**Background**

Fire and rescue crews carry fans, water monitors and casualties' kit through smoke, rubble and mud. They want a radio-controlled, battery-electric carrier on two tracks that takes exchangeable modules. A small firm will build about 40 a year, to order, and repair them itself. This is a premium product: reliability outranks price.

**Goals**

- Carry 800 kg, centred, with its centre of mass up to 300 mm above the standing face.
- Reach 6 km/h, turn on the spot on dry concrete, and climb and hold on a 30 degree slope, all laden.
- Drives: 48 V, 6 kW in all, 1,000 N m peak at each track's driving wheel.
- Run up to 8 hours of mixed duty per charge.
- Modules lock and release without tools, fit one way round only, and the lock reports that it is shut.
- One person changes the batteries without tools, lifting no more than 30 kg at a time.
- A dead carrier can be towed with its module on.
- It stops by hand, by radio and on loss of signal. Radio range is 150 m, with live pictures.

**Constraints**

- Own mass: 450 kg.
- Pass a 1,000 mm doorway and fit a 1,600 mm lift platform. Modules stand no higher than 600 mm.
- Clear debris 75 mm high between the tracks.
- IP65; air up to 40 °C, with short spells near fire.
- Modules measure 1,200 x 800 mm, or 600 x 800 mm for a half-length one. Their 16 mm pins have a 10 mm neck, centred 72 mm below the standing face. The pins stand in two rows 600 mm apart. Measured rearward from the deck's middle, they are at -450, -150, 150 and 450 mm on the right, and at -390, -150, 210 and 450 mm on the left.
- Each module may draw 15 A at 48 V and uses CAN.

## Design

**What 800 kg does to a short tracked machine**

I estimate the carrier itself at 484 kg, so I size for 1,284 kg, or 12.6 kN. The sprocket has 13 teeth at 72 mm pitch, a pitch radius of 149 mm.

- Slope: 12.6 kN x sin 30 / 2 x 0.149 m = 470 N m a side, about 520 with rolling drag.
- Turning on the spot, with friction 0.7 and 1,044 mm of track on the ground: 0.7 x 12.6 x 1.044 / 4 / 0.62 = 3.7 kN a side. That is 550 N m, about 600 with drag.
- Peak: 1,000 / 0.149 = 6.7 kN of track pull.

A stone caught between track and idler is worse than any of these, and sizes the undercarriage.

**One sealed hull between the tracks**

Batteries and drives could sit inside the track loops. The loop is 274 mm high inside, but only 86 mm are free between the road wheels and the frame's cross tubes, less than any side of a pack or motor. So packs, drives and switchgear go into one hull, 390 mm wide, between the tracks. Its floor is at 100 mm and the bow skid at 88 mm. Two bulkheads divide it into drives in front, packs in the middle and switchgear behind.

The deck stands on outriggers over the tracks. Modules rest on eight receivers, screwed to two box-section rails. If all 800 kg stands on one half-length module, the rail bends at up to 60 MPa at its drilled section.

I leave out suspension. There are 46 mm between track and mudguard, and lifting a track over its sprocket needs 30 of them. Sprung frames would raise the deck.

**Two drives in 380 mm**

Reducer, motor, brake and encoder are 338 mm long. Two in line need 676 mm, and the hull is 380 mm wide inside. I use parallel-shaft reducers with the motor 200 mm off the output. One reducer lies back at 20 degrees and the other stands at 80, so each motor passes the other's reducer.

A 3 kW motor gives 9.5 N m at 3,000 rpm. Through 40:1 at 93% that is 355 N m rated, and its 28 N m peak gives 1,040. At 5,000 rpm the carrier does 7.0 km/h. A 16 N m spring-applied brake holds 640 N m at the sprocket, against 470 on the slope.

The shaft is 42CrMo4, 45 mm, in two 30209 taper roller bearings. Two keys drive the hub at 150 MPa under peak torque.

**The idler must stand still until a stone comes**

Driving forward, the front sprocket pulls the top run round the rear idler, which bears twice the pull: 13.4 kN at peak. A rear sprocket would spare it going forward but load it the same in reverse, so the spring could be no weaker.

The recoil spring has 18 mm wire, a 72 mm mean diameter and 8 active coils: 81,500 x 18^4 / (8 x 72^3 x 8) = 358 N/mm. Wound down 41 mm it holds 14.7 kN, 5% above the 14.0 kN of the motor's full 1,040 N m, so the spring's tolerance has to be kept within that. A stone gets 23 mm more, up to 22.9 kN. At that load the drive shaft, with 47 mm of overhang, bends at 120 MPa and the idler's 30 mm stub axle at 230 MPa. An M20 screw adjusts the idler by -35 to +15 mm.

**Fourteen wheels and a wear strip**

Seven aluminium rollers a side carry 0.9 kN each on level ground. One may take a side's whole 6.3 kN on a stone. If that lies under the roller's edge, one 6204 bearing takes 6.3 x 110.5 / 100 = 7.0 kN, over its static rating of about 6.6 kN, and must be stronger. A polyethylene rail carries the upper run, and slots let it grow with heat. Each track frame bolts to the hull at two feet, where spigots take the shear.

**A lock for gloved hands**

Loose pins or a latch at each receiver would mean up to eight actions. Instead, two sprung bars run under the rails. Descending pins push them aside, and the bars snap into the necks. A quarter turn of one handle cams both bars back 5 mm onto a flat, where they stay. The springs ask 2 x 40 N x 10 mm = 0.8 N m plus friction. A proximity switch watches each bar.

**Made without tooling**

Forty a year will not pay for moulds or dies. The hull, outriggers and track frames are S355, laser-cut or sawn, folded where useful and welded. The upper body and covers are 5052 aluminium, to save mass. Axles, hubs and road wheels are turned from bar, so they keep plain steps. Gaskets are laser-cut foam. Tracks, drives, bearings, packs, cameras, radios and switchgear are bought.

**Water out, heat out**

Cover screws enter blind welded bosses, whose heads also set the gasket's squeeze from 5 to 3.2 mm. The hull stays closed, so a fan drives its air over the motors, and a blown heat sink stands outside behind each controller. I estimate 32 W/K in all. Average losses of 200 W warm it by 6 K, and 1.2 kW at rated power by 38 K.

**Cables and stops**

Power leads follow the left wall and signal leads the right. Each pack has its own plug and 200 A fuse, followed by busbars, an isolator and a contactor. Stop buttons, radio and brake-release contacts feed a two-channel relay. It has the motors slow the tracks at once, and drops the contactor and the brakes 1.5 s later. Antennas stand behind the deck and reach above it, clear of the module. Keyed plugs at nose and tail, and two aerial sockets, let the upper body come off without cutting a lead.

**Building and servicing it**

The hull is welded first. The drives go in from above, then shafts and sprockets from outside, track frames, tracks, electrics, lock, upper body, side plates and packs. Packs come out after eight thumb screws, two wing nuts and two plugs. Changing a track means taking off its side plate and cone bracket and lifting off the upper body: the raised track reaches 382 mm and the skirt hangs to 358.

**Check against the brief**

Changes called for in this list, such as the lighter steel and access to the batteries from the rear, are not in the model below.

- Payload: met by calculation in rails and the frames' cross tubes, but not in the wheels' bearings. Of the 355 MPa that S355 bears, the tubes reach about 85 MPa if one carries a side's 6.3 kN alone, at the track's outer edge. The outriggers' welds are to be tested, and so is the hull wall under the bearing housing, at 22.9 kN, once its bending under 22.9 x 0.115 = 2.6 kN m is worked out.
- Own mass: missed, 484 kg estimated against 450. The 34 kg must come out of the hull's and track frames' steel; which sheets can be thinner has to be worked out against a stone's 22.9 kN.
- Speed: met, 7.0 km/h on level ground.
- Turning and climbing: met in torque, but both exceed the 355 N m rating, so only for short spells, whose length the motors' heating must settle.
- Stability on 30 degrees: with the carrier's own centre taken 300 mm up, at the deck's middle, the laden centre is 625 mm up. Nose down, its weight falls 361 mm ahead of the deck's middle, and the track supports it to 420 mm. A full brake stop could move that to about 490 mm and lift the tail. It must descend tail first; to be tested. A tilt sensor on the vehicle board sees to that: past 10 degrees nose down, the motors halt it at 0.5 m/s2, which keeps the weight within 625 x (4.9 + 0.5) / 8.5 = 397 mm, and it can only back up, as gently. The 23 mm left hang on an assumed centre, which must be calculated before release. The sensor has a gyroscope, so that slowing down does not read as a slope. The nose's two cameras look ahead, so a third, with a lamp beside it, looks back from the tail. Even on level ground the brakes' 2 x 640 / 0.149 = 8.6 kN moves the weight 8.6 / 12.6 x 625 = 427 mm forward. A stop therefore lets the motors slow the carrier first, at 2 m/s2, which takes 1.0 s from full speed; the relay drops contactor and brakes after 1.5 s. A power failure still drops the brakes at once. At 10 degrees nose down that halts it from 7.0 km/h in 1.94 / (8.6 / 1.284 - 1.7) = 0.39 s, with the weight 427 / 0.985 = 434 mm forward. Taken as a block 1.2 m long and 1 m high, the laden carrier then lifts its tail by less than 3 degrees, and it would take 24 to topple it. If it runs over an edge onto 30 degrees, the gentle halt lasts up to 3.9 s, and a power failure or a stop during it could still topple the carrier. That stays open: weaker or stepped brakes have to be worked out, then tested, and it must go over an edge tail first.
- Drive ratings: met, 48 V and 2 x 3 kW. The peak, 1,040 N m against 1,000, rests on an assumed 93% and is to be measured.
- Eight hours: 2 x 51.2 V x 52 Ah = 5.3 kWh, enough for an average of 0.66 kW; to be tested. Missed if a module draws its full 15 A throughout: that alone empties the packs' 2 x 52 Ah in 6.9 hours. Does the buyer need that, and so larger packs?
- Size: met, 892 mm over the handle, 1,453 mm with the idlers fully out and guarded stop buttons on the nose, standing face at 522 mm.
- Debris: met, 88 mm.
- Modules: the pin pattern, one-way fit and tool-free lock are met; each socket has a 20 A fuse and CAN. The switches report both bars home, but an empty deck reads the same, so the module must also answer on its socket. Turning the smooth 23 mm handle in wet gloves is to be tested.
- Batteries: met on a bare deck, 26 kg each, without tools. A module covers the hatch, so it has to come off first. One person cannot lift it off, so with a module on this is missed. Access from the rear would take a new hull: is a bare deck enough for the buyer?
- Towing: met by pull handles that free the brakes, and two towing eyes. Up 30 degrees, 7.0 kN on one eye is 7,000 / (2 x 19 x 4.76) = 39 MPa, against 355.
- Stops, signal loss, radio range, live pictures and IP65: to be tested. With stop buttons at the rear alone, nobody in front could reach one, so two more stand on the nose, in the same stop loop. Bare, their heads would be the foremost points by 20 mm, and a wall that touched one would latch a stop that radio cannot reset. A ring, 60 mm wide inside, therefore stands 5 mm further out than each head. Rubble narrower than that, or a blow that dents the band, can still press one. That is to be tested, and so is pressing them in thick gloves.
- Heat: average duty should reach about 46 °C inside, to be tested. Sustained rated power in 40 °C air heads for 78 °C, too hot for the packs, so thermistors cut the power back. How soon isn't shown, nor what tracks, gaskets and cables bear near fire; both need sums and tests.
- Cost: not costed.

The tightest part is the idler's 3206 bearing. It takes 93% of 22.9 kN, slightly over its static rating of about 20 kN, when a stone uses the full stroke. That fails: a larger bearing or a shorter stroke is needed before release.

design.py (build123d, millimetres) builds the pieces and their assembly, and ends with product, the parts list, where each made piece names the folder of its shop programs. Part 1 of 5:

FILE: design.py
"""Tracked carrier for fire and rescue modules: a 1200 x 800 deck on two electric rubber tracks.

The nose points to -y and +x is the robot's left. Of each pair of copies the first is on its right.
"""

import functools
from math import atan2, cos, degrees, pi, radians, sin, sqrt, tan

from build123d import *


SIDES = (-1, 1)
SIDE_NAME = {-1: "right", 1: "left"}
UP = (Align.CENTER, Align.CENTER, Align.MIN)
DOWN = (Align.CENTER, Align.CENTER, Align.MAX)

# Screws without a lock nut go in with medium threadlocker, which is not drawn

# Stock sheet and plate, with their inner bend radii
T2, T_NOSE, T3, T5, T6, T10, T13, T16, T19 = 1.9, 2.28, 3.04, 4.76, 6.35, 9.53, 12.7, 15.88, 19.05
R_NOSE, R3, R3_STEEL, R5, R_BOW = 2.5, 4, 5, 7, 16

# Threads: coarse pitch, clearance hole
PITCH = {3: 0.5, 4: 0.7, 5: 0.8, 6: 1, 8: 1.25, 10: 1.5, 12: 1.75, 16: 2, 20: 2.5}
CLEAR = {3: 3.4, 4: 4.5, 5: 5.5, 6: 6.6, 8: 9, 10: 11, 12: 13.5, 16: 17, 20: 21}
FINE = 1.5  # pitch of gland and lock nut threads
PRESS, PIN_FIT = 0.05, 0.02  # interference of a ground shank in its bore, and of a dowel in its reamed hole
RING_FIT, CUP_FIT = 0.015, 0.03  # interference of a ball bearing in its M7 seat, and of a cup in its N7 seat
CONE_FIT = 0.015  # of a bearing's cone on its m5 seat
WHEEL_FIT = 0.035  # of a ball bearing in a P7 seat of aluminium, which must still grip when it is hot
CONE = tan(radians(31))  # height of a drill's point, per radius

# Upper body
DECK_X, DECK_Y, DECK_Z = 400, 600, 515
DECK_UNDER = DECK_Z - T3
SEAM = 0.3  # gap at the corners of folded boxes
SKIRT_Z, SKIRT_FRONT, SKIRT_REAR = 358, -517, 537
BROW_Z, TAIL_Z = 433, 426  # lower edges of the front and rear bands at the corners
SLOT_Y, SLOT_Z, SLOT_L, SLOT_H = 494, 441, 145, 28
BUTTON_X, BUTTON_Z = 330, 468  # a stop button at each end of the rear band
FRONT_BUTTON_X = 235  # and one on each side of the nose, between camera and headlamp
GUARD_D, GUARD_BORE, GUARD_H, GUARD_GAP = 70, 60, 38, 20  # a ring round each of those two, further out than the button's head
TAIL_EYES = (-40, -95)  # x of the camera and the lamp that look back from the rear band
ANTENNAS, ANTENNA_Z = {"Radio": (235, 112), "Video": (130, 90)}, 482  # x and height of the whips on the rear band

# Nose
FACE_X, FACE_TOP, FACE_KNEE = 196, 474, 412
CHIN_X, CHIN_Z = 113, 268
JOWL = (194, -572, 336)  # where a facet of the centre panel meets the corner panel
CREASE_X, CREASE_Z, CREASE_BACK = 354, 377, 10
CHEEK_TIP_X, CHEEK_TIP_Z = 332, 345
PANEL_GAP = 1
CARRIER_Y = -DECK_Y + T3  # the carrier's front face
PANEL_Y = CARRIER_Y - T_NOSE
BROW_SLOPE = degrees(atan2(BROW_Z - FACE_KNEE, DECK_X - FACE_X))
FACE_STUDS = [(s * x, z) for s in SIDES for x, z in ((90, 450), (80, 310))]
CHEEK_STUDS = ((105, 16), (143, 24))  # along the seam and below it
STUD_HOLE = 7.5  # clears the foot of a weld stud
CAMERA_X, CAMERA_Z, BEZEL_D, BEZEL_H, LENS_D = 159, 438, 58, 14, 30
CAMERA_SCREW_R = 22
LAMP_X, LAMP_Z, LAMP_L, LAMP_H, LAMP_RIM = 325, 452, 95, 25, 6
LAMP_DEPTH, LAMP_GASKET, LAMP_GAP = 24, 2, 1.35  # its gasket free and squeezed
CONE_X, CONE_Y, CONE_Z, CONE_D, CONE_BASE, CONE_H = 377, -565, 344, 56, 16, 62
BRACKET_SCREWS = (412, 430)  # heights of the screws of a cone's bracket

# Hull
HULL_X, HULL_FRONT, HULL_FLOOR = 195, -500, 100
HULL_REAR = 524
HULL_IN = HULL_X - T5
KNUCKLE_Z, KNUCKLE_Y = 123, -450
GASKET, GASKET_GAP = 5, 3.2  # free and squeezed
BOSS_HEAD, BOSS_D, BOSS_L, BOSS_THREAD = 14.287, 12, 17, 11  # blind bosses for the M6 screws of the lids
RING_TOP = DECK_Z - T5 - GASKET_GAP
HULL_TOP = RING_TOP - T6
RING_OUT, GASKET_OUT = 30, 3  # flange and gasket beyond the hull's walls
BULKHEADS = (-20, 400)
WAY_X, WAY_Z, WAY_L, WAY_H, WAY_R = 128, 459, 116, 70, 12  # cable ways in the bulkheads
BAYS = ((175, -493, -41), (170, 10, 370), (175, 428, 505))  # half width and ends of the openings in the top flange
HATCHES = {"Front": (-523, -16, 4, 140), "Battery": (-15, 395, 3, 170), "Rear": (396, 545, 2, 80)}  # ends, and count and step of the screws at each side
HATCH_X, HATCH_SCREW_X, HATCH_INSET, HATCH_PLAY = 230, 212, 12, 1
NOSE_LIP, NOSE_LAND = 55, 4  # the front hatch reaches over the nose plug, and the top flange is cut back there
LOOSE_HOLE = 7.5  # where a cover is screwed to the welded hull
DRAIN_Y = -90
LIMBER = 18  # the bulkheads' lower corners are cut off by this
TOW_Y, TOW_Z, TOW_R, TOW_D = 556, 152, 32, 26  # a towing eye in each side of the hull
WALL_GLANDS = ((-65, 425), (490, 425))  # y and z: for a heat sink's fan and for a lock switch

# Bow: half width, y and z of its outer face, from the top down
BOW = ((195, -566, 237), (100, -537, 135), (100, -472, 88), (100, -400, 88))
BOW_BAR_D = 25.4
BOW_BAR_CHAMFER = 2.5
BOW_LEAN = atan2(BOW[1][1] - BOW[0][1], BOW[0][2] - BOW[1][2])
BOW_BAR_Y = BOW[0][1] - BOW_BAR_D / 2 * sin(BOW_LEAN) + T5 / 2 * cos(BOW_LEAN)
BOW_BAR_Z = BOW[0][2] + BOW_BAR_D / 2 * cos(BOW_LEAN) + T5 / 2 * sin(BOW_LEAN)
BOW_TAPER_Z = 146  # the plate narrows down to here
EARTH_X, EARTH_Y, EARTH_STEPS = 120, -489, ((15.875, 12), (11, 20), (7, 27))  # diameter and depth of each step
KNUCKLE_SLOPE = degrees(atan2(KNUCKLE_Z - HULL_FLOOR, KNUCKLE_Y - HULL_FRONT))

# Outriggers and module lock
RIBS = (HULL_FRONT + T5 / 2, *BULKHEADS, HULL_REAR - T5 / 2)
RIB_X, RIB_Z, RIB_TOP = 392, 400, 506  # the track can be lifted off its sprocket under them
RAIL_X, RAIL_W, RAIL_H, RAIL_WALL, TUBE_R = 300, 50.8, 38.1, 5, 6
RAIL_Z = DECK_UNDER - RAIL_H / 2
RECEIVERS = {-1: (-450, -150, 150, 450), 1: (-390, -150, 210, 450)}  # the sides differ, so that a module fits one way round only
RAIL_HOLES = sorted({*RECEIVERS[-1], *RECEIVERS[1]})  # one rail and one lock bar serve both sides
RECEIVER_D, RECEIVER_FLANGE, RECEIVER_H, RECEIVER_SCREW = 24.8, 60, 7, 21
PIN_BORE, CATCH_D, CATCH_RAMP = 17.5, 20, 26.5  # for module pins of 16 with a neck of 10 and a tapered nose
LOCK_W, LOCK_Z, LOCK_TRAVEL, LOCK_PLAY, BAR_PLAY = 40, 448, 5, 0.6, 1.4
HANDLE_Y, HANDLE_Z, HANDLE_D, HANDLE_OUT = 550, 471, 23, 86
GROMMET_HOLE = 27
ROD_D, ROD_FROM, ROD_TO, ROD_PIN, ROD_PIN_L = 22.225, -385, 335, 6, 32  # camshaft behind the handle
CAM_SHUT, CAM_L = 5, 46  # a cam's deep flat, from the axis; the shallow one lies a quarter turn on
CAM_OPEN = CAM_SHUT + LOCK_TRAVEL
TANG_D, TANG_L, TANG_FLAT = 12, 28, 14  # the handle's tang in the camshaft, and the seat of its screw
TANG_X = ROD_FROM + TANG_L / 2
BUSH_D, BUSH_BORE, BUSH_L, BUSH_FLANGE, BUSH_FLANGE_H = 28, 22.5, 8, 36, 3
ROD_PINS = [s * (HULL_IN - BUSH_FLANGE_H - ROD_PIN / 2 - 0.2) for s in SIDES]
SPRING_D, SPRING_WIRE, SPRING_FITTED, SPRING_FREE, SPRING_COILS = 16, 1.6, 36, 50, 7  # one a bar, 40 N shut and 54 N open
TONGUE_W, SEAT_D, SEAT_PIN = 9.5, 20, 3
SEAT_Y = HULL_FRONT - SPRING_FITTED
SEAT_PIN_Y = SEAT_Y - T3 - SEAT_PIN / 2
SWITCH_X, SWITCH_Z, SWITCH_L, SWITCH_GAP, FLAG_H = 255, 492, 50, 1.5, 16  # each switch faces a flag on its lock bar
MODULE_SOCKETS, SOCKET_D = {"Front": -138, "Rear": 462}, 40

# Tracks, 190 x 72 x 42
TRACK_X, TRACK_W, LINK, LINKS, TEETH = 310, 190, 72, 42, 13
LUG_H, CARCASS, INNER_R = 19, 20, 137
OUTER_R = INNER_R + CARCASS
AXLE_Z = OUTER_R + LUG_H
CORD_R = TEETH * LINK / 2 / pi
WHEELBASE = (LINKS - TEETH) * LINK / 2
SPROCKET_Y = -420
IDLER_Y = SPROCKET_Y + WHEELBASE
LINK_ANGLE = 168  # of one core bar round the sprocket, from +y
STAGGER, LUG_DRAFT, STRIP_W = 18, 11, 24
TREAD = ((17, 11), (77, 11), (95, 19), (95, -1), (78, -11), (38, -11), (38, -29), (17, -29))  # top of a lug: across, along
CORE_D, CREST_R = 18, 127  # core bars
HORN_GAP, HORN_W, HORN_H = 26, 14, 20

# Track frames
FRAME_HALF = 65
FRAME_IN, FRAME_OUT = TRACK_X - FRAME_HALF, TRACK_X + FRAME_HALF
FRAME_LOW = 68
SLIDER_W, SLIDER_H, SLIDER_FROM, SLIDER_TO = 38.1, 63.5, 395, 655
GUIDE_PLAY, GUIDE_FROM, GUIDE_TO = 0.6, 362, 550
GUIDE_TABS, TAB_L, TAB_PLAY = (385, 520), 30, 0.2  # tabs in slots set the guide's size for welding
GUIDE_W, GUIDE_H = SLIDER_W + GUIDE_PLAY, SLIDER_H + GUIDE_PLAY + 2 * T5
GUIDE_X = FRAME_IN + GUIDE_W / 2
CROSS_W, CROSS_H, CROSS_WALL = 76.2, 50.8, 4
CROSS_Z = AXLE_Z + GUIDE_H / 2 + CROSS_H / 2
FRAME_TOP = CROSS_Z + CROSS_H / 2
FOOT_BOLTS = [(a * 24, b * 50) for a in SIDES for b in SIDES]
DOWEL_D, DOWEL_PLAY, DOWEL_L, DOWEL_STUB = 25, 0.4, 11, 20  # a spigot on the hull locates each foot and takes its shear
BEARER_W, BEARER_H, BEARER_FROM, BEARER_TO = 38.1, 9.525, -215, 440
SLIDE_FIXED, SLIDE_SLOTS = 40, (-190, 190, 340)  # one screw locates the rail; it grows and shrinks past the others
SLIDE_SCREWS = sorted((SLIDE_FIXED, *SLIDE_SLOTS))
SLIDE_SLOT_W, SLIDE_TRAVEL = 5.8, 5
SLIDE_BORE, SLIDE_SINK = 11, 13  # counterbores; the rail can wear by 10 before a screw's head is reached
GLAND_Y, LEAD_Z = -105, 200  # the side lamp's lead

# Road wheels
WHEEL_D, WHEEL_W, WHEEL_FIRST, WHEEL_STEP, WHEEL_COUNT = 88, 124, -245, 118, 7
WHEEL_Z = AXLE_Z - INNER_R + WHEEL_D / 2
WHEELS = [WHEEL_FIRST + k * WHEEL_STEP for k in range(WHEEL_COUNT)]
WAIST_D, WAIST_W, WHEEL_DISH_D, WHEEL_DISH, WHEEL_BORE, COLLAR_D = 42, 58, 80, 4, 30, 78
B6204 = (20, 47, 14)  # bore, outside, width; sealed, with C4 clearance for the tight seat
WHEEL_SEAT = 43  # from the middle to each bearing
AXLE_BAR, AXLE_TAP, AXLE_HOLE, COLLAR_PLAY = 28.575, 17, 13, 0.1  # for an M12 screw at each end

# Idlers and tensioners
DISC_D, DISC_FACE, DISC_BORE, DISC_CHAMFER = 194, 65, 74, 2
DISC_SLOT_R, DISC_SLOT_W, DISC_SLOT_ARC, DISC_GROOVE_R, DISC_GROOVE_W, DISC_GROOVE_H = 56, 12, 84, 87, 3.969, 2
DISC_BOLT_R, SLEEVE_D, SLEEVE_H, SLEEVE_BORE, POST_D = 62, 17, 10, 10.5, 19.05
CAP_D, CAP_RECESS = 60, 32
B3206, B6206 = (30, 62, 23.8), (30, 62, 16)  # the double-row main bearing lies under the wheel, and the other steadies the hub
IDLER_SEATS = (-15, 33)  # inner faces of the two bearings, from the track's middle
IDLER_BORE, SPACER_D, STUB_THREAD = 76, 38.1, 29
SLIDER_FACE = GUIDE_X + SLIDER_W / 2 - TRACK_X
TENSION = (-35, 15)
STOP_Y, STOP_D, STOP_SLOT = 505, 10, 16.4
ABUTMENT_Y, ABUTMENT_H, ABUTMENT_TAB, TENSION_SCREW, TENSION_THREAD = 60, 116, 104, 410, 74
TENSION_HEAD = 30  # the screw is a threaded rod 8.8, and two nuts locked on this length with 150 N m and high-strength threadlocker are its head
RECOIL_D, RECOIL_WIRE, RECOIL_COILS = 90, 18, 8  # active coils, between closed and ground ends
RECOIL_FREE, RECOIL_FITTED, RECOIL = 255, 214, 23  # 14.7 kN as fitted, which holds the idler against the drive's peak, and 22.9 kN after its stroke
RECOIL_BORE = RECOIL_D - 2 * RECOIL_WIRE
RECOIL_SEAT_D, RECOIL_SEAT_H = 88.9, 8
RECOIL_ROOM = (345, 94)  # rear end and height of its window in the inner plate, which passes it at its free length
HEAD_ROOM = (20, 50)  # front end and height of the window there for a spanner on the tension screw's head

# Side plates
PLATE_X, PLATE_CREASE, PLATE_LEAN, PLATE_LOW, PLATE_TOP = 402, 168, 7, 65, 289
PLATE_SCREWS = ((-525, 155), (-222, 120), (411, 120))
MARKER_Y, MARKER_UP, MARKER_L, MARKER_H, MARKER_R = -127, 91, 108, 23, 10
MARKER_STUDS = ((-40, -22), (40, -22))

# Track drives
RATED_NM, PEAK_NM, SPROCKET_RPM = 355, 1000, 125
BRAKE_NM = 16
DRIVE_TILT = {-1: 20, 1: 80}  # each motor passes the other's reducer
DRIVE_PCD, DRIVE_BOLTS, DRIVE_PHASE = 120, 6, 30
HOUSING_D, HOUSING_FLANGE, HOUSING_BODY, HOUSING_L, SPIGOT_D, SPIGOT_L = 150, 14, 100, 85, 92, 10
RING_GROOVE_D, RING_GROOVE_W, RING_GROOVE_H = 139, 3.969, 2.3  # for an O-ring 135 x 3 outside the screws
BONDED = {10: (16.3, 12.7, 1.5), 12: (22, 16, 1.5)}  # steel rings of the bonded seals under screw heads: outside, bore, height
LIP_BORE, LIP_H = {10: 11.4, 12: 13.7}, 2  # their rubber lips, free
B30209 = (45, 85, 20.75, 16, 19)  # bore, outside, width, cup, cone
CUP_SEATS = (26, 50)  # the housing's shoulder, from the hull's wall
CONE_IN, CONE_OUT = CUP_SEATS[0] - B30209[2], CUP_SEATS[1] + B30209[2]
SEAL = (55, 85, 10)
SHAFT_TAIL, SHAFT_TAIL_D, SHAFT_THREAD, HUB_SEAT, SHAFT_END, SHAFT_TAP = -92, 40, -8, 90, 151, 30
KEYS = ((12, 8, 80, 5, -50), (14, 9, 56, 5.5, 121))  # DIN 6885, two of each, opposite: width, height, length, seat depth, middle
HUB_D, HUB_LIP, HUB_PILOT, HUB_END, HUB_PCD = 112, 10, 64, 152, 88
HUB_FACE = TRACK_X - T16 / 2 - HULL_X
SPROCKET_TIP, SPROCKET_FLANK = 147, 35
SPROCKET_LAND = 5  # flat floor of each gap, on which a core bar seats with backlash
REDUCER_W, REDUCER_T, GEAR_AXES = 140, 92, (0, 80, 143, 200)
GEAR_TEETH = ((43, 13), (53, 14), (48, 15))  # wheel and pinion of each stage, from the output, 40:1 in all
MOTOR_A, MOTOR_L, MOTOR_PCD, MOTOR_PILOT, MOTOR_SHAFT = 130, 165, 145, 110, 22  # 130 frame
BRAKE_D, BRAKE_L, BRAKE_PCD, ENCODER_D, ENCODER_L, ENCODER_PCD = 128, 55, 112, 58, 26, 46
RELEASE_X, RELEASE_Z, RELEASE_THREAD, RELEASE_DEPTH = 140, 135, 16, 46  # a pull handle for each brake, in the hull's rear wall

# Cooling. The hull stays sealed: a fan drives its air over the motors and along the walls, and each wall carries a blown heat sink
# outside, behind its controller. Together they shed about 32 W/K. Average use (200 W of loss) warms the hull by 6 K, and the rated 6 kW (1.2 kW
# of loss, which empties the packs in under an hour) by 38 K at the most. Near a fire the thermistors of motors, controllers and packs cut the power back.
SINK_L, SINK_W, SINK_H, SINK_BASE, SINK_PLENUM, SINK_Y, SINK_Z = 300, 70, 62, 8, 25, -267, 437
SINK_STUDS = [(a * 100, b * 19) for a in SIDES for b in SIDES]
SINK_FAN, BAY_FAN = (60, 25, 50), (120, 38, 105)  # size, depth and hole spacing
FAN_FOOT_Y, FAN_LEAN, FAN_UP = -335, 45, 105  # the bay's fan stands that far up a leaning bracket

# Battery bay
PACK_W, PACK_L, PACK_H, PACK_GAP, PACK_Y = 330, 147, 280, 0.5, sum(BULKHEADS) / 2  # two packs, each light enough for one person
PACKS_L = 2 * PACK_L + PACK_GAP
PAD, PAD_SQUEEZE = 6, 1
PACK_Z = HULL_FLOOR + T5 + T3 + PAD
PACK_PLUG_X, PACK_GRIP_X, PAD_X = -60, 125, 118
PACK_KEY_X, PACK_KEY_W, PACK_KEY_H = -153.5, 12.7, 19.05  # a pack's rebate goes over this strip, one way round only
HOLD_REACH, HOLD_LUG_Z = 164, 360
HOLD_Z = PACK_Z + PACK_H + PAD - PAD_SQUEEZE
LUG_WEB = 38
TROUGH_X, TROUGH_L, TROUGH_LOW, TROUGH_TOP = 169.5, 380, 420, 488

# Electrics
CONTROLLER_Y, CONTROLLER_Z = -200, 390
CONTROLLER_STUDS = [(a * 80, b * 45) for a in SIDES for b in SIDES]
TRAY_X, TRAY_FRONT, TRAY_Z, TRAY_LOW = 120, -290, 348, 170
TRAY_BACK = BULKHEADS[0] - T3 / 2
TRAY_SCREWS = [(s * 100, z) for s in SIDES for z in (190, 328)]
CLINCH_HOLE = 8.7  # for a self-clinching nut M6
GUSSET_X, GUSSET_L, GUSSET_H = 116, 140, 45
BOARD_L, BOARD_W, BOARD_T, BOARD_Y, BOARD_LIFT = 160, 100, 1.6, -232, 12
BOARD_HOLES = [(x, s * 44) for s in SIDES for x in (-74, 0, 74)]
BOARD_PLUGS = {
    "supply": (-56, 42), "safety": (-37, 42), "lock": (-17, 42), "battery": (17, 42), "radio": (37, 42), "rear module": (56, 42),
    "right marker": (-56, -42), "left brake": (-37, -42), "headlamps": (-17, -42), "front module": (17, -42), "right brake": (37, -42), "left marker": (56, -42),
    "right drive": (-69, 20), "left drive": (69, 20), "right fan": (-69, 5), "left fan": (69, 5), "bay fan": (-69, -10), "switchgear": (68, -10)}
UNITS = {  # length, width, height and number of sockets of the sealed units on the tray
    "Safety relay": (84, 56, 34, 6), "Receiver": (84, 56, 28, 5), "Fuse box": (84, 46, 30, 4), "Video transmitter": (64, 46, 20, 3), "Converter": (76, 74, 32, 3)}
UNIT_EAR, PORT_STEP, PORT_H = 6, 14, 8
DECK_UNITS = {"Safety relay": (-58, -135), "Receiver": (58, -135), "Fuse box": (58, -66), "Video transmitter": (-58, -66)}
CONVERTER_X, CONVERTER_Z = 54, 252
BAY_WALL = BULKHEADS[1] + T3 / 2
FUSE_STUD, POLE_STUD, MINUS_STUD, BRANCH_STUD = 40, 42, 16, 15  # from the middle to each terminal stud
BUSBAR_X, BUSBAR_W, BUSBAR_LEVEL = -30, 25, 22
MAIN_FUSES = [(BUSBAR_X - FUSE_STUD, z) for z in (395, 355)]  # x and z on the rear bulkhead, one for each pack
ISOLATOR_AT, CONTACTOR_AT = (BUSBAR_X + POLE_STUD, 290), (BUSBAR_X + 3 * POLE_STUD, 355)
MINUS_AT, RESISTOR_AT, PRECHARGE_AT, CHARGE_FUSE_AT = (112, 280), (-60, 222), (-120, 222), (-100, 305)
BRANCH_FUSES = ((22, 222), (110, 222), (110, 248))  # for the fuse box, and for the front and the rear module socket
FUSE_FOOT, BRANCH_FOOT, ISOLATOR_FOOT, CONTACTOR_FOOT, MINUS_FOOT, SMALL_FOOT = 58, 32, 42, 36, 36, 21  # from the middle to each fixing hole
BAY_STUDS = [(x + s * reach, z) for spots, reach in ((MAIN_FUSES, FUSE_FOOT), ((CHARGE_FUSE_AT, *BRANCH_FUSES), BRANCH_FOOT), ((MINUS_AT,), MINUS_FOOT), ((RESISTOR_AT, PRECHARGE_AT), SMALL_FOOT))
             for x, z in spots for s in SIDES]
BAY_STUDS += [(x, z + s * reach) for (x, z), reach in ((ISOLATOR_AT, ISOLATOR_FOOT), (CONTACTOR_AT, CONTACTOR_FOOT)) for s in SIDES]
WINDOW_W, WINDOW_H, WINDOW_Z, PANEL_RIM, PANEL_LAND = 310, 210, 310, 28, 16  # a straight driver reaches every terminal through it
PANEL_SCREWS = [(k * (WINDOW_W / 2 + PANEL_LAND) / 3, WINDOW_Z + s * (WINDOW_H / 2 + PANEL_LAND)) for s in SIDES for k in (-3, -1, 1, 3)]
PANEL_SCREWS += [(s * (WINDOW_W / 2 + PANEL_LAND), WINDOW_Z) for s in SIDES]
PANEL_FACE = HULL_REAR + GASKET_GAP + T3
PANEL_PARTS = {  # x, z and thread
    "Isolator handle": (*ISOLATOR_AT, 22), "Reset button": (-95, 375, 22), "Tail socket": (-40, 375, 22), "Charge socket": (-115, 265, 32),
    "Radio socket": (135, 375, 12), "Video socket": (95, 375, 12), "Vent": (130, 235, 12)}
SEAL_T, SEAL_GAP = 1, 0.8  # sealing washers, free and squeezed
SEAL_D = {12: 17, 16: 23, 22: 29, 32: 41, 40: 50}  # by thread
NOSE_PLUG_X, NOSE_PLUG_Z = -50, 474


def outline(points, plane=Plane.XY):
    """A flat face through (u, v) corners; a third number rounds that corner, a negative one chamfers it."""
    with BuildSketch(plane) as face:
        Polygon(*[p[:2] for p in points], align=None)
        for u, v, size in (p for p in points if len(p) == 3 and p[2]):
            corner = face.vertices().sort_by_distance((u, v, 0))[0]
            fillet(corner, size) if size > 0 else chamfer(corner, -size)
    return face.sketch


def half_section(*points):
    """The (radius, z) outline of a turned piece."""
    return outline(points, Plane.XZ)


def blind_thread(d, depth):
    """Half section of a tapped hole that goes down from z = 0, with the drilled run-out under it."""
    core, floor = round(d - PITCH[d], 1) / 2, depth + 2.5 * PITCH[d]
    return half_section((0, 0), (d / 2, 0), (d / 2, -depth), (core, -depth), (core, -floor), (0, -floor - core * CONE))


def inset(corners, normal, steps):
    """A polygon that runs anticlockwise about its normal, with each edge moved inward by its step."""
    inward = [normal.cross(b - a).normalized() for a, b in zip(corners, corners[1:] + corners[:1])]
    moved = []
    for k, corner in enumerate(corners):
        m, n, lean = inward[k - 1], inward[k], inward[k - 1].dot(inward[k])
        moved.append(corner + (m * (steps[k - 1] - lean * steps[k]) + n * (steps[k] - lean * steps[k - 1])) / (1 - lean * lean))
    return moved


def folded(walls, thickness, radius):
    """Sheet metal behind the given outer faces. Where two faces meet there is a bend of that inner radius; a fourth number rounds a corner."""
    points = [Vector(p[:3]) for wall in walls for p in wall]
    middle, outer, faces = sum(points, Vector()) / len(points), radius + thickness, []
    for wall in walls:
        corners = [Vector(p[:3]) for p in wall]
        normal = sum((a.cross(b) for a, b in zip(corners, corners[1:] + corners[:1])), Vector()).normalized()
        way = 1 if normal.dot(corners[0] - middle) > 0 else -1
        faces.append((corners[::way], normal * way, [0] * len(wall), [sum(p[3:]) for p in wall][::way]))
    bends = []
    for i, (corners, normal, steps, _) in enumerate(faces):
        for j, (others, other_normal, other_steps, _) in enumerate(faces[:i]):
            on_both = [[k for k in range(len(c)) if all(abs((p - far).dot(n)) < 1e-6 for p in (c[k - 1], c[k]))] for c, far, n in ((corners, others[0], other_normal), (others, corners[0], normal))]
            if all(on_both):
                a, b, angle = on_both[0][0], on_both[1][0], normal.get_angle(other_normal)
                steps[a - 1] = other_steps[b - 1] = outer * tan(radians(angle / 2))
                bends.append((i, a, j, b, angle))
    flats = [inset(corners, normal, steps) for corners, normal, steps, _ in faces]
    with BuildPart() as sheet:
        for flat, (_, normal, _, rounds) in zip(flats, faces):
            plane = Plane(flat[0], z_dir=normal)
            extrude(outline([(*tuple(plane.to_local_coords(p))[:2], r) for p, r in zip(flat, rounds)], plane), thickness, dir=-normal)
        for i, a, j, b, angle in bends:
            normal, start = faces[i][1], flats[i][a]
            along = normal.cross(faces[j][1]).normalized()
            spans = [sorted((p - start).dot(along) for p in (flats[n][k - 1], flats[n][k])) for n, k in ((i, a), (j, b))]
            p, q = start + along * max(spans[0][0], spans[1][0]), start + along * min(spans[0][1], spans[1][1])
            revolve(Face(Wire.make_polygon([p, q, q - normal * thickness, p - normal * thickness])), Axis(p - normal * outer, along), angle)
    return sheet.part


def facing(way, x, y, z):
    """The place at x, y, z whose own z points that way."""
    return Plane((x, y, z), (0, 1, 0) if abs(way[0]) > 0.9 else (1, 0, 0), way).location


def outward(side, x, y, z, turn=0):
    """The place x out on that side, whose own z points outward and whose own x is turned up from +y."""
    return Plane((side * x, y, z), (0, cos(radians(turn)), sin(radians(turn))), (side, 0, 0)).location


def bolt_circle(diameter, count, start=0):
    return [(diameter / 2 * cos(radians(start + 360 * k / count)), diameter / 2 * sin(radians(start + 360 * k / count))) for k in range(count)]


def drive_bolts():
    """The screws of a bearing housing, as y and z on the hull's side."""
    return [(SPROCKET_Y + y, AXLE_Z + z) for y, z in bolt_circle(DRIVE_PCD, DRIVE_BOLTS, DRIVE_TILT[-1] + DRIVE_PHASE)]


def hatch_screws(*names):
    """Down both sides, and one in the middle of each end."""
    spots = []
    for front, rear, count, step in map(HATCHES.get, names):
        spots += [(s * HATCH_SCREW_X, (front + rear) / 2 + (k - (count - 1) / 2) * step) for s in SIDES for k in range(count)] + [(0, front + HATCH_INSET), (0, rear - HATCH_INSET)]
    return spots


def unit_studs(name):
    return [(s * (UNITS[name][0] / 2 + UNIT_EAR), 0) for s in SIDES]


def converter_studs():
    return [(s * CONVERTER_X + x, CONVERTER_Z) for s in SIDES for x, _ in unit_studs("Converter")]


def unit_ports(name):
    count = UNITS[name][3]
    return [((k - (count - 1) / 2) * PORT_STEP, 0) for k in range(count)]


def lamp_place(side, y):
    """A headlamp lies along the sloping seam; its own z points forward."""
    return Plane((side * LAMP_X, y, LAMP_Z), (cos(radians(BROW_SLOPE)), 0, side * sin(radians(BROW_SLOPE))), (0, -1, 0))


def cheek_corners(side):
    """Outer face of a corner panel: the ends of the seam, the end of the crease, and the two lower corners."""
    inner = Vector(side * (FACE_X + PANEL_GAP), PANEL_Y, FACE_KNEE - PANEL_GAP)
    outer = Vector(side * (DECK_X - T3), PANEL_Y, BROW_Z - PANEL_GAP)
    crease = Vector(side * CREASE_X, PANEL_Y + CREASE_BACK, CREASE_Z)
    jowl = Vector(side * (JOWL[0] + PANEL_GAP), *JOWL[1:])
    normal = (crease - inner).cross(jowl - inner)
    tip = Vector(side * CHEEK_TIP_X, 0, CHEEK_TIP_Z)
    return inner, outer, crease, tip + Vector(0, (inner - tip).dot(normal) / normal.Y, 0), jowl


def cheek_spot(side, along, down, behind=T_NOSE):
    """A place behind a corner panel's upper facet, whose own z points into the nose."""
    inner, outer, crease = cheek_corners(side)[:3]
    seam = (outer - inner).normalized()
    fall = ((crease - inner) - seam * (crease - inner).dot(seam)).normalized()
    back = seam.cross(fall) * side
    return Plane(inner + seam * along + fall * down + back * behind, seam, back).location


def marker_place(side):
    """Inner face of a side plate at the middle of its lamp: own x runs along the robot, y up and z outward."""
    lean = radians(PLATE_LEAN)
    normal = Vector(side * cos(lean), 0, sin(lean))
    return Plane(Vector(side * (PLATE_X - MARKER_UP * sin(lean)), MARKER_Y, PLATE_CREASE + MARKER_UP * cos(lean)) - normal * T3, (0, side, 0), normal)


def fan_place():
    """The middle of the seat of the bay's fan; its own z points back and up, between the motors."""
    return Pos(0, FAN_FOOT_Y, HULL_FLOOR + T5) * Rot(-FAN_LEAN, 0, 0) * Pos(0, -FAN_UP, T5)


def link_place(run):
    """Where the track lies after that run from the top of the sprocket, forward and down; its own z points out of the loop."""
    run, arc = run % (LINKS * LINK), pi * CORD_R
    front, rear = min(run, arc), min(max(run - arc - WHEELBASE, 0), arc)
    along = min(max(run - arc, 0), WHEELBASE) - max(run - 2 * arc - WHEELBASE, 0)
    return Pos(0, along, 0) * Rot(degrees((front + rear) / CORD_R), 0, 0)


ACROSS = Plane.YZ  # sketches of y and z
UPRIGHT = Plane.XZ  # sketches of x and z; its normal points forward


# ---------------------------------------------------------------- upper body and nose


def make_upper_body():
    x, y, z = DECK_X, DECK_Y, DECK_Z
    band, skirt, notch = x - T3 - SEAM, y - T3 - SEAM, FACE_X + PANEL_GAP
    top = [(-x, -y, z), (x, -y, z), (x, y, z), (-x, y, z)]
    brow = [(band, -y, z), (band, -y, BROW_Z), (notch, -y, FACE_KNEE), (notch, -y, FACE_TOP + PANEL_GAP)]
    front = brow + [(-a, b, c) for a, b, c in reversed(brow)]
    rear = [(-band, y, z), (band, y, z), (band, y, TAIL_Z), (-band, y, TAIL_Z)]
    skirts = [[(s * x, -skirt, z), (s * x, skirt, z), (s * x, skirt, TAIL_Z), (s * x, SKIRT_REAR, SKIRT_Z, 5), (s * x, SKIRT_FRONT, SKIRT_Z, 5), (s * x, -skirt, BROW_Z)] for s in SIDES]
    first, last = HATCHES["Front"][0] - NOSE_LIP - HATCH_PLAY, HATCHES["Rear"][1] + HATCH_PLAY
    with BuildPart() as body:
        add(folded([top, front, rear, *skirts], T3, R3))
        with BuildSketch(Plane.XY.offset(z)):
            with Locations((0, (first + last) / 2)):
                RectangleRounded(2 * (HATCH_X + HATCH_PLAY), last - first, 6)  # for the hatches
            with Locations(*[(s * (HATCH_X + HATCH_PLAY), sum(ends[:2]) / 2) for s in SIDES for ends in HATCHES.values()]):
                Circle(16)  # lets a finger under each hatch
            with Locations(*[(s * RAIL_X, at + k * RECEIVER_SCREW) for s in SIDES for at in RECEIVERS[s] for k in SIDES]):
                Circle(LOOSE_HOLE / 2)
            with Locations(*[(s * RAIL_X, at) for s in SIDES for at in RECEIVERS[s]]):
                Circle(RECEIVER_D / 2 + 1)
        extrude(amount=-T3, mode=Mode.SUBTRACT)
        with BuildSketch(*[lamp_place(s, -y) for s in SIDES]):
            SlotOverall(LAMP_L + 1.5, LAMP_H + 1.5)
        extrude(amount=-T3, mode=Mode.SUBTRACT)
        with BuildSketch(ACROSS):
            with Locations((SLOT_Y, SLOT_Z)):
                RectangleRounded(SLOT_L, SLOT_H, 5)
        extrude(amount=x, both=True, mode=Mode.SUBTRACT)
        with Locations(outward(-1, x, HANDLE_Y, HANDLE_Z)):
            Hole(GROMMET_HOLE / 2, T3)
        with BuildSketch(UPRIGHT.offset(-y)):
            with Locations(*[(at, BUTTON_Z) for at in (-BUTTON_X, BUTTON_X, *TAIL_EYES)]):
                Circle(22.3 / 2)  # IEC 60947-5-1
            with Locations(*[(at, ANTENNA_Z) for at, _ in ANTENNAS.values()]):
                Circle(12.3 / 2)
            with Locations((TANG_X, HANDLE_Z)):
                Circle(10 / 2)  # for the handle's screw and its key
        extrude(amount=T3, mode=Mode.SUBTRACT)
        with BuildSketch(UPRIGHT.offset(y)):
            with Locations(*[(s * FRONT_BUTTON_X, BUTTON_Z) for s in SIDES]):
                Circle(22.3 / 2)
        extrude(amount=-T3, mode=Mode.SUBTRACT)
    return body.part


def camera_screws(side):
    return [(side * CAMERA_X + x, CAMERA_Z + z) for x, z in bolt_circle(2 * CAMERA_SCREW_R, 3, 90)]


def make_nose_carrier():
    """Welded behind the front band, it carries the three red panels, the cameras and the lamps"""
    halves, tabs = [], []
    for s in SIDES:
        rise = T_NOSE * tan(radians(cheek_spot(s, 0, 0).z_axis.direction.get_angle(Vector(0, 1, 0)) / 2))
        root, end, toe, tip, heel = (cheek_spot(s, along, down).position for along, down in ((76, rise), (184, rise), (184, 14), (152, 42), (76, 20)))
        step = (end - root).normalized().cross(Vector(0, s, 0)) * 7
        tabs.append([tuple(root), tuple(end), (*toe, 4), (*tip, 4), (*heel, 4)])
        halves.append([(s * 388, CARRIER_Y, 503, 5), (s * 388, CARRIER_Y, (end + step).Z), tuple(end + step), tuple(end), tuple(root), tuple(root + step),
                       (s * (FACE_X + 6), CARRIER_Y, FACE_KNEE + 6), (s * (FACE_X - 16), CARRIER_Y, FACE_KNEE - 10), (s * (CHIN_X - 2), CARRIER_Y, CHIN_Z + 22, 10)])
    with BuildPart() as carrier:
        add(folded([halves[0] + halves[1][::-1], *tabs], T3, R3))
        with BuildSketch(UPRIGHT.offset(-CARRIER_Y)):
            with Locations(*[(s * FRONT_BUTTON_X, BUTTON_Z) for s in SIDES]):
                Circle(22.3 / 2)
            with Locations(*FACE_STUDS):
                Circle(STUD_HOLE / 2)
            with Locations(*[(s * CAMERA_X, CAMERA_Z) for s in SIDES]):
                Circle(LENS_D / 2 + 0.5)
            with Locations(*camera_screws(-1), *camera_screws(1)):
                Circle(CLEAR[4] / 2)
        extrude(amount=-T3, mode=Mode.SUBTRACT)
        with BuildSketch(*[lamp_place(s, CARRIER_Y) for s in SIDES]):
            SlotOverall(LAMP_L + 1.5, LAMP_H + 1.5)
        extrude(amount=-T3, mode=Mode.SUBTRACT)
        with Locations(*[cheek_spot(s, *at) for s in SIDES for at in CHEEK_STUDS]):
            Hole(STUD_HOLE / 2, T3 + 1)
    return carrier.part


def make_centre_panel():
    edge = [(FACE_X, PANEL_Y, FACE_TOP, 2), (FACE_X, PANEL_Y, FACE_KNEE), (CHIN_X, PANEL_Y, CHIN_Z)]
    face = edge + [(-p[0], *p[1:]) for p in reversed(edge)]
    facets = [[(s * p[0], *p[1:]) for p in (edge[1], edge[2], JOWL)] for s in SIDES]
    with BuildPart() as panel:
        add(folded([face, *facets], T_NOSE, R_NOSE))
        with BuildSketch(UPRIGHT.offset(-PANEL_Y)):
            with Locations(*[(s * CAMERA_X, CAMERA_Z) for s in SIDES]):
                Circle(LENS_D / 2 + 0.5)
            with Locations(*camera_screws(-1), *camera_screws(1)):
                Circle(CLEAR[4] / 2)
        extrude(amount=-T_NOSE, mode=Mode.SUBTRACT)
    return panel.part


def make_left_corner_panel():
    inner, outer, crease, tip, jowl = map(tuple, cheek_corners(1))
    with BuildPart() as panel:
        add(folded([[inner, crease, tip, jowl], [inner, outer, crease]], T_NOSE, R_NOSE))
    return panel.part


def make_right_corner_panel():
    with BuildPart() as panel:
        add(mirror(make_left_corner_panel(), Plane.YZ, mode=Mode.PRIVATE))
    return panel.part


def make_camera_bezel():
    rim, bore = BEZEL_D / 2, LENS_D / 2 + 0.2
    with BuildPart() as bezel:
        revolve(half_section((bore, 0, -0.5), (rim, 0, -0.5), (rim, BEZEL_H - 2, -1), (rim - 4, BEZEL_H - 2), (rim - 4, BEZEL_H, -0.5),
                             (rim - 7, BEZEL_H), (bore + 2, BEZEL_H - 5), (bore, BEZEL_H - 5)), Axis.Z)
        with Locations(*[Pos(x, y) * Rot(180, 0, 0) for x, y in bolt_circle(2 * CAMERA_SCREW_R, 3, 90)]):
            add(revolve(blind_thread(4, 7), Axis.Z, mode=Mode.PRIVATE), mode=Mode.SUBTRACT)
    return bezel.part


def make_lamp_bracket():
    """Draws a headlamp against the front band from behind"""
    reach, half, leg = LAMP_L / 2 + 10, 10, LAMP_DEPTH - LAMP_GAP - 2 * T3 + T2
    web = [(-reach, -half, 0), (reach, -half, 0), (reach, half, 0), (-reach, half, 0)]
    legs = [[(s * reach, -half, 0), (s * reach, half, 0), (s * reach, half, leg), (s * reach, -half, leg)] for s in SIDES]
    with BuildPart() as bracket:
        add(folded([web, *legs], T2, R_NOSE))
        Hole(CLEAR[5] / 2)
    return bracket.part


def make_lamp_gasket():
    """Keeps the bracket's legs pressed on the carrier"""
    with BuildPart() as gasket:
        with BuildSketch():
            SlotOverall(LAMP_L + 2 * LAMP_RIM, LAMP_H + 2 * LAMP_RIM)
            SlotOverall(LAMP_L + 1.5, LAMP_H + 1.5, mode=Mode.SUBTRACT)
        extrude(amount=LAMP_GASKET / 2, both=True)
    return gasket.part


def make_cone():
    foot = CONE_D / 2
    with BuildPart() as cone:
        revolve(half_section((0, 0), (foot, 0, -0.8), (foot, CONE_BASE, -0.8), (16.5, CONE_BASE), (7.5, 37), (6.5, 37), (3.5, CONE_H, 3), (0, CONE_H)), Axis.Z)
        with Locations(Rot(180, 0, 0)):
            add(revolve(blind_thread(8, 15), Axis.Z, mode=Mode.PRIVATE), mode=Mode.SUBTRACT)
    return cone.part


def make_cone_bracket():
    """Screwed on after the track. Its origin is the middle of the cone's seat"""
    half, back, top = RIB_X - CONE_X, HULL_FRONT - CONE_Y, BRACKET_SCREWS[1] + 10 - CONE_Z
    shelf = [(-half, -half, -T5, 12), (half, -half, -T5, 12), (half, back, -T5), (-half, back, -T5)]
    leg = [(-half, back, -T5), (half, back, -T5), (half, back, top, 4), (-half, back, top, 4)]
    with BuildPart() as bracket:
        add(folded([shelf, leg], T5, R5))
        Hole(CLEAR[8] / 2)
        with Locations(*[facing((0, 1, 0), 0, back, z - CONE_Z) for z in BRACKET_SCREWS]):
            Hole(CLEAR[6] / 2, T5)
    return bracket.part


def make_button_guard():
    """Welded round a stop button on the nose, so that a wall meets it before the button. The gap below lets mud out"""
    with BuildPart() as guard:
        add(bush(GUARD_D, GUARD_BORE, GUARD_H))
        with Locations((0, -GUARD_D / 2, 0)):
            Box(GUARD_GAP, GUARD_GAP, GUARD_H, align=UP, mode=Mode.SUBTRACT)
    return guard.part


def make_left_side_plate():
    def upper(y, z, *radius):
        return (PLATE_X - (z - PLATE_CREASE) * tan(radians(PLATE_LEAN)), y, z, *radius)

    nose, tail = -549, 481
    low = [(PLATE_X, nose, PLATE_CREASE), (PLATE_X, -516, 97, 70), (PLATE_X, -414, PLATE_LOW), (PLATE_X, 515, PLATE_LOW, 3), (PLATE_X, tail, PLATE_CREASE)]
    high = [upper(tail, PLATE_CREASE), upper(tail - 2, 243), upper(345, PLATE_TOP), upper(-492, PLATE_TOP, 75), upper(-545, 228, 80), upper(nose, PLATE_CREASE)]
    with BuildPart() as plate:
        add(folded([high, low], T3, R3))
        with BuildSketch(marker_place(1)):
            RectangleRounded(MARKER_L + 1, MARKER_H + 1, MARKER_R + 0.5)
        extrude(amount=T3, mode=Mode.SUBTRACT)
        with Locations(*[outward(1, PLATE_X, y, z) for y, z in PLATE_SCREWS]):
            Hole(CLEAR[8] / 2, T3)
    return plate.part


def make_right_side_plate():
    with BuildPart() as plate:
        add(mirror(make_left_side_plate(), Plane.YZ, mode=Mode.PRIVATE))
    return plate.part


# ---------------------------------------------------------------- hull


def make_belly():
    """Front wall, knuckle, floor and rear wall in one fold."""
    line = ((HULL_FRONT, HULL_TOP), (HULL_FRONT, KNUCKLE_Z), (KNUCKLE_Y, HULL_FLOOR), (HULL_REAR, HULL_FLOOR), (HULL_REAR, HULL_TOP))
    with BuildPart() as belly:
        add(folded([[(-HULL_IN, *a), (HULL_IN, *a), (HULL_IN, *b), (-HULL_IN, *b)] for a, b in zip(line, line[1:])], T5, R5))
        with BuildSketch(UPRIGHT.offset(-HULL_REAR)):
            with Locations((0, WINDOW_Z)):
                RectangleRounded(WINDOW_W, WINDOW_H, 12)
            with Locations(*PANEL_SCREWS):
                Circle(BOSS_D / 2 + 0.15)
            with Locations(*[(s * RELEASE_X, RELEASE_Z) for s in SIDES]):
                Circle(RELEASE_THREAD / 2 + 0.25)
        extrude(amount=T5, mode=Mode.SUBTRACT)
        with Locations(facing((0, -1, 0), NOSE_PLUG_X, HULL_FRONT, NOSE_PLUG_Z)):
            Hole(22.5 / 2, T5)
        with Locations((0, DRAIN_Y, HULL_FLOOR)):
            Hole(16 / 2, T5)
    return belly.part


def make_hull_side():
    edge, ears = R5 + T5, []
    for y, z, r in ((TOW_Y, TOW_Z, TOW_R), (HANDLE_Y, HANDLE_Z, BUSH_D / 2 + 8)):
        ears += [(HULL_REAR, z - r, 4), (y + r, z - r, r - 2), (y + r, z + r, r - 2), (HULL_REAR, z + r, 4)]
    with BuildPart() as side:
        extrude(outline([(HULL_FRONT, HULL_TOP), (HULL_FRONT, KNUCKLE_Z, edge), (KNUCKLE_Y, HULL_FLOOR, edge), (HULL_REAR, HULL_FLOOR, edge), *ears, (HULL_REAR, HULL_TOP)], ACROSS),
                T5 / 2, both=True)
        with BuildSketch(ACROSS):
            with Locations((SPROCKET_Y, AXLE_Z)):
                Circle(SPIGOT_D / 2 + 0.25)
            with Locations(*drive_bolts()):
                Circle(CLEAR[10] / 2)
            with Locations(*[(at + y, CROSS_Z + z) for at in BULKHEADS for y, z in FOOT_BOLTS]):
                Circle(CLEAR[12] / 2)
            with Locations(*[(at, CROSS_Z) for at in BULKHEADS]):
                Circle(DOWEL_STUB / 2 + 0.1)
            with Locations((GLAND_Y, LEAD_Z), *WALL_GLANDS):
                Circle(12 / 2)
            with Locations((HANDLE_Y, HANDLE_Z)):
                Circle(BUSH_D / 2 + 0.15)
            with Locations((TOW_Y, TOW_Z)):
                Circle(TOW_D / 2)
        extrude(amount=T5, both=True, mode=Mode.SUBTRACT)
    return side.part

def make_frame_spigot():
    """Its stub is plug-welded in the hull's side from within, and ground flush"""
    r, stub = (DOWEL_D - DOWEL_PLAY) / 2, DOWEL_STUB / 2
    with BuildPart() as spigot:
        revolve(half_section((0, 1 - T5), (stub, 1 - T5, -1), (stub, 0), (r, 0), (r, DOWEL_L, -2), (0, DOWEL_L)), Axis.Z)
    return spigot.part


def bulkhead(holes, d):
    """The lower corners are cut off, so that all bays drain to one plug and the brakes' release cables pass; the notch on top clears the welds of two bosses"""
    with BuildPart() as wall:
        extrude(outline([(-HULL_IN, HULL_TOP), (-HULL_IN, HULL_FLOOR + T5, -LIMBER), (HULL_IN, HULL_FLOOR + T5, -LIMBER), (HULL_IN, HULL_TOP)], UPRIGHT), T3 / 2, both=True)
        with BuildSketch(UPRIGHT):
            with Locations(*[(s * WAY_X, WAY_Z) for s in SIDES]):
                RectangleRounded(WAY_L, WAY_H, WAY_R)
            with Locations((0, HULL_TOP)):
                RectangleRounded(24, 20, 4)
            with Locations(*holes):
                Circle(d / 2)
        extrude(amount=T3, both=True, mode=Mode.SUBTRACT)
    return wall.part


def make_front_bulkhead():
    return bulkhead(TRAY_SCREWS, CLEAR[6])


def make_rear_bulkhead():
    return bulkhead(BAY_STUDS, 5)


def flange_face(out, hole):
    """The frame round the three bays"""
    with BuildSketch() as face:
        with Locations((0, (HULL_FRONT + HULL_REAR) / 2)):
            RectangleRounded(2 * (HULL_X + out), HULL_REAR - HULL_FRONT + 2 * out, 15)
        for half, front, rear in BAYS:
            with Locations((0, (front + rear) / 2)):
                RectangleRounded(2 * half, rear - front, 10, mode=Mode.SUBTRACT)
        with Locations(*hatch_screws(*HATCHES)):
            Circle(hole / 2, mode=Mode.SUBTRACT)
    return face.sketch


def make_top_flange():
    """In front it is cut back on both sides of a boss, to let a hand down into the nose."""
    inner, outer = BOSS_HEAD, BAYS[0][0]
    with BuildPart() as flange:
        extrude(flange_face(RING_OUT, BOSS_D + 0.3), T6)
        with BuildSketch():
            with Locations(*[(s * (inner + outer) / 2, HULL_FRONT - NOSE_LAND - RING_OUT) for s in SIDES]):
                RectangleRounded(outer - inner, 2 * RING_OUT, 8)
        extrude(amount=T6, mode=Mode.SUBTRACT)
    return flange.part


def make_deck_gasket():
    with BuildPart() as gasket:
        extrude(flange_face(GASKET_OUT, BOSS_HEAD + 0.3), GASKET)
    return gasket.part


def make_screw_boss():
    """Welded in all round and blind, so that no water follows the screw; its head sets the gasket's squeeze"""
    foot = GASKET_GAP - BOSS_L
    with BuildPart() as boss:
        revolve(half_section((0, foot), (BOSS_D / 2, foot, -0.8), (BOSS_D / 2, 0), (BOSS_HEAD / 2, 0), (BOSS_HEAD / 2, GASKET_GAP), (0, GASKET_GAP)), Axis.Z)
        with Locations((0, 0, GASKET_GAP)):
            add(revolve(blind_thread(6, BOSS_THREAD), Axis.Z, mode=Mode.PRIVATE), mode=Mode.SUBTRACT)
    return boss.part


def bow_y(z, behind=0):
    """Where the bow's upper face, or a plane behind it, lies at that height."""
    return BOW[0][1] + (BOW[0][2] - z) * tan(BOW_LEAN) + behind / cos(BOW_LEAN)


def make_bow_plate():
    edge = [BOW[0], (BOW[1][0], bow_y(BOW_TAPER_Z), BOW_TAPER_Z), BOW[1]]
    walls = [e + [(-x, y, z) for x, y, z in reversed(e)] for e in (edge, [BOW[1], BOW[2]], [BOW[2], BOW[3]])]
    with BuildPart() as plate:
        add(folded(walls, T5, R_BOW))
    return plate.part


def make_bow_bar():
    with BuildPart() as bar:
        Cylinder(BOW_BAR_D / 2, 2 * BOW[0][0])
        chamfer(bar.edges().filter_by(GeomType.CIRCLE), BOW_BAR_CHAMFER)
    return bar.part


def make_bow_top():
    with BuildPart() as plate:
        Box(2 * BOW[0][0], HULL_FRONT - BOW_BAR_Y - BOW_BAR_D / 2, T3, align=(Align.CENTER, Align.MAX, Align.CENTER))
    return plate.part


def bow_cheek_place(side):
    """Own x runs up the bow plate's slanted edge and own y along the robot."""
    run = Vector(side * (BOW[0][0] - BOW[1][0]), 0, BOW[0][2] - BOW_TAPER_Z).normalized()
    inward = Vector(-side * run.Z, 0, abs(run.X))
    return Plane(Vector(side * BOW[1][0], 0, BOW_TAPER_Z) + inward * T3 / 2, run, run.cross(Vector(0, 1, 0))).location


def make_bow_cheek():
    run = sqrt((BOW[0][0] - BOW[1][0]) ** 2 + (BOW[0][2] - BOW_TAPER_Z) ** 2)
    with BuildPart() as cheek:
        extrude(outline([(0, bow_y(BOW_TAPER_Z, T5)), (run, bow_y(BOW[0][2], T5)), (run, HULL_FRONT), (0, HULL_FRONT)]), T3 / 2, both=True)
    return cheek.part


def make_keel_web():
    """Fills the room between the bow plate and the hull's knuckle."""
    line = [Vector(y, z) for _, y, z in BOW]
    knee, heel = inset(line, Vector(0, 0, 1), [T5] * 4)[1:3]
    top = BOW_TAPER_Z - 0.5
    with BuildPart() as web:
        extrude(outline([(bow_y(top, T5), top), (knee.X, knee.Y, R_BOW), (heel.X, heel.Y, R_BOW), (BOW[3][1], heel.Y), (BOW[3][1], HULL_FLOOR),
                         (KNUCKLE_Y, HULL_FLOOR), (HULL_FRONT, KNUCKLE_Z), (HULL_FRONT, top)], ACROSS), T3 / 2, both=True)
    return web.part


def make_chin():
    """Closes the room behind the centre panel from below."""
    low, high = (CHIN_X - 3, CHIN_Z + 1), (JOWL[0] - 4, JOWL[2])
    floor = [(s * low[0], y, low[1]) for s, y in ((-1, PANEL_Y + 5), (1, PANEL_Y + 5), (1, HULL_FRONT), (-1, HULL_FRONT))]
    wings = [[(s * low[0], PANEL_Y + 5, low[1]), (s * high[0], JOWL[1] + 5, high[1]), (s * high[0], HULL_FRONT, high[1]), (s * low[0], HULL_FRONT, low[1])] for s in SIDES]
    with BuildPart() as chin:
        add(folded([floor, *wings], T3, R3_STEEL))
    return chin.part


def make_earthing_stud():
    """Its own z points down from the middle of its slanted foot. The antistatic strap that is clamped to its bare tip is left off"""
    steps, rise = [], EARTH_STEPS[0][0]
    for (d, depth), start in zip(EARTH_STEPS, [-rise] + [depth for _, depth in EARTH_STEPS]):
        steps += [(d / 2, start), (d / 2, depth, -0.8)]
    with BuildPart() as stud:
        revolve(half_section((0, -rise), *steps, (0, EARTH_STEPS[-1][1])), Axis.Z)
        split(bisect_by=Plane.XY.rotated((-KNUCKLE_SLOPE, 0, 0)), keep=Keep.TOP)
    return stud.part


def outrigger(slot):
    """Carries the deck rail, and guides the lock bar in a slot of that width."""
    step = HATCH_X + 2
    with BuildPart() as rib:
        extrude(outline([(HULL_X, RIB_Z), (RIB_X, RIB_Z), (RIB_X, RIB_TOP, 8), (step + 6, RIB_TOP), (step, HULL_TOP), (HULL_X, HULL_TOP)], UPRIGHT), T5 / 2, both=True)
        with BuildSketch(UPRIGHT):
            with Locations((RAIL_X, RAIL_Z)):
                RectangleRounded(RAIL_W + 0.4, RAIL_H, TUBE_R - 1)
            with Locations((RAIL_X, LOCK_Z + T5 / 2)):
                Rectangle(slot + BAR_PLAY, T5 + BAR_PLAY)
        extrude(amount=T5, both=True, mode=Mode.SUBTRACT)
    return rib.part


def make_outrigger():
    """The heat sink's air leaves through its window, and the last one on each side holds a lock switch"""
    with BuildPart() as rib:
        add(outrigger(LOCK_W))
        with BuildSketch(UPRIGHT):
            with Locations((RIB_X - 33, (RIB_Z + RIB_TOP) / 2)):
                RectangleRounded(42, RIB_TOP - RIB_Z - 28, 10)
            with Locations((SWITCH_X, SWITCH_Z)):
                Circle(12.5 / 2)
        extrude(amount=T5, both=True, mode=Mode.SUBTRACT)
    return rib.part


def make_front_outrigger():
    """Seats the lock bar's spring, holds the cone's bracket and lets the heat sink's air in"""
    with BuildPart() as rib:
        add(outrigger(TONGUE_W))
        with BuildSketch(UPRIGHT):
            with Locations((HULL_X + SINK_H / 2 + 4, SINK_Z)):
                Circle(SINK_FAN[0] / 2 - 3)
            with Locations(*[(CONE_X, z) for z in BRACKET_SCREWS]):
                Circle(6 / 2)
        extrude(amount=T5, both=True, mode=Mode.SUBTRACT)
    return rib.part


def make_fan_bracket():
    """Welded to the floor between the reducers"""
    size, _, spacing = BAY_FAN
    half, floor, top = size / 2 + 4, HULL_FLOOR + T5, FAN_UP + size / 2 + 4
    y, z = FAN_FOOT_Y - top * cos(radians(FAN_LEAN)), floor + top * sin(radians(FAN_LEAN))
    foot = [(-half, FAN_FOOT_Y, floor), (half, FAN_FOOT_Y, floor), (half, FAN_FOOT_Y + 35, floor, 4), (-half, FAN_FOOT_Y + 35, floor, 4)]
    seat = [(-half, FAN_FOOT_Y, floor), (half, FAN_FOOT_Y, floor), (half, y, z, 6), (-half, y, z, 6)]
    with BuildPart() as bracket:
        add(folded([foot, seat], T5, R5))
        with BuildSketch(Plane(fan_place())):
            Circle(size / 2 - 4)
            with GridLocations(spacing, spacing, 2, 2):
                Circle(4 / 2)
        extrude(amount=-T5, mode=Mode.SUBTRACT)
    return bracket.part


def box_tube(across, high, wall, radius=TUBE_R):
    with BuildSketch() as section:
        RectangleRounded(across, high, radius)
        RectangleRounded(across - 2 * wall, high - 2 * wall, radius - wall, mode=Mode.SUBTRACT)
    return section.sketch


def make_deck_rail():
    """Takes the modules' weight from the receivers"""
    with BuildPart() as rail:
        extrude(UPRIGHT.offset(-HULL_REAR - 6) * box_tube(RAIL_W, RAIL_H, RAIL_WALL), HULL_REAR - HULL_FRONT + 12)
        with Locations(*[(0, y, 0) for y in RAIL_HOLES]):
            Hole(RECEIVER_D / 2 + 0.1)
        with Locations(*[(0, y + s * RECEIVER_SCREW, RAIL_H / 2) for y in RAIL_HOLES for s in SIDES]):
            Hole(5 / 2, RAIL_WALL + 1)
    return rail.part


def make_mudguard():
    """Keeps the track's dirt out of the module lock"""
    with BuildPart() as guard:
        with BuildSketch():
            Rectangle(RIB_X + 2 - HULL_X, HULL_REAR - HULL_FRONT)
            with GridLocations(1, 300, 1, 4):
                SlotOverall(40, 8, mode=Mode.SUBTRACT)
        extrude(amount=-T2)
    return guard.part


# ---------------------------------------------------------------- module lock but for its handle
# A spring pulls each bar forward, so that the rims of its holes lie in the necks of the module's pins. Pins that come down push the bar aside, and it snaps
# shut over their heads. A quarter turn of the handle (1.3 N m) cams both bars back, past centre onto a flat, where they stay. A switch on each bar
# signals "shut" only when that bar is home, which it is not while a pin stands half way in; a module that is there answers on its socket.


def make_receiver():
    flange, body, bore, foot = RECEIVER_FLANGE / 2, RECEIVER_D / 2, PIN_BORE / 2, LOCK_Z + T5 + LOCK_PLAY - DECK_Z
    with BuildPart() as receiver:
        revolve(half_section((bore, foot), (body, foot, -1), (body, 0), (flange, 0), (flange, RECEIVER_H, -1), (bore + 3, RECEIVER_H), (bore, RECEIVER_H - 12)), Axis.Z)
        with Locations(*[(0, s * RECEIVER_SCREW, RECEIVER_H) for s in SIDES]):
            CounterSinkHole(CLEAR[5] / 2, 2.24 * 5 / 2, counter_sink_angle=90)
    return receiver.part


def make_lock_bar():
    """The upright end lies behind a cam, and has a flag for the switch on either side; the tongue in front carries the spring."""
    half, tongue, flag = LOCK_W / 2, TONGUE_W / 2, RAIL_X - SWITCH_X + 10
    tip, shoulder, back = SEAT_PIN_Y - 7, HULL_FRONT + T5 + 2, HANDLE_Y + CAM_SHUT + T5
    low, top = (SWITCH_Z - LOCK_Z + s * FLAG_H / 2 for s in SIDES)
    flat = [(tongue, tip, 0, 2), (tongue, shoulder, 0, 1), (half, shoulder, 0, 5), (half, back, 0)]
    upright = [(half, back, 0), (half, back, low, 2), (flag, back, low, 3), (flag, back, top, 3)]
    with BuildPart() as bar:
        add(folded([edge + [(-p[0], *p[1:]) for p in reversed(edge)] for edge in (flat, upright)], T5, R5))
        with Locations(*[(0, y - LOCK_TRAVEL, T5) for y in RAIL_HOLES]):
            CounterSinkHole(CATCH_D / 2, CATCH_RAMP / 2, counter_sink_angle=90)
        with Locations((0, SEAT_PIN_Y)):
            Hole((SEAT_PIN - PIN_FIT) / 2)
    return bar.part
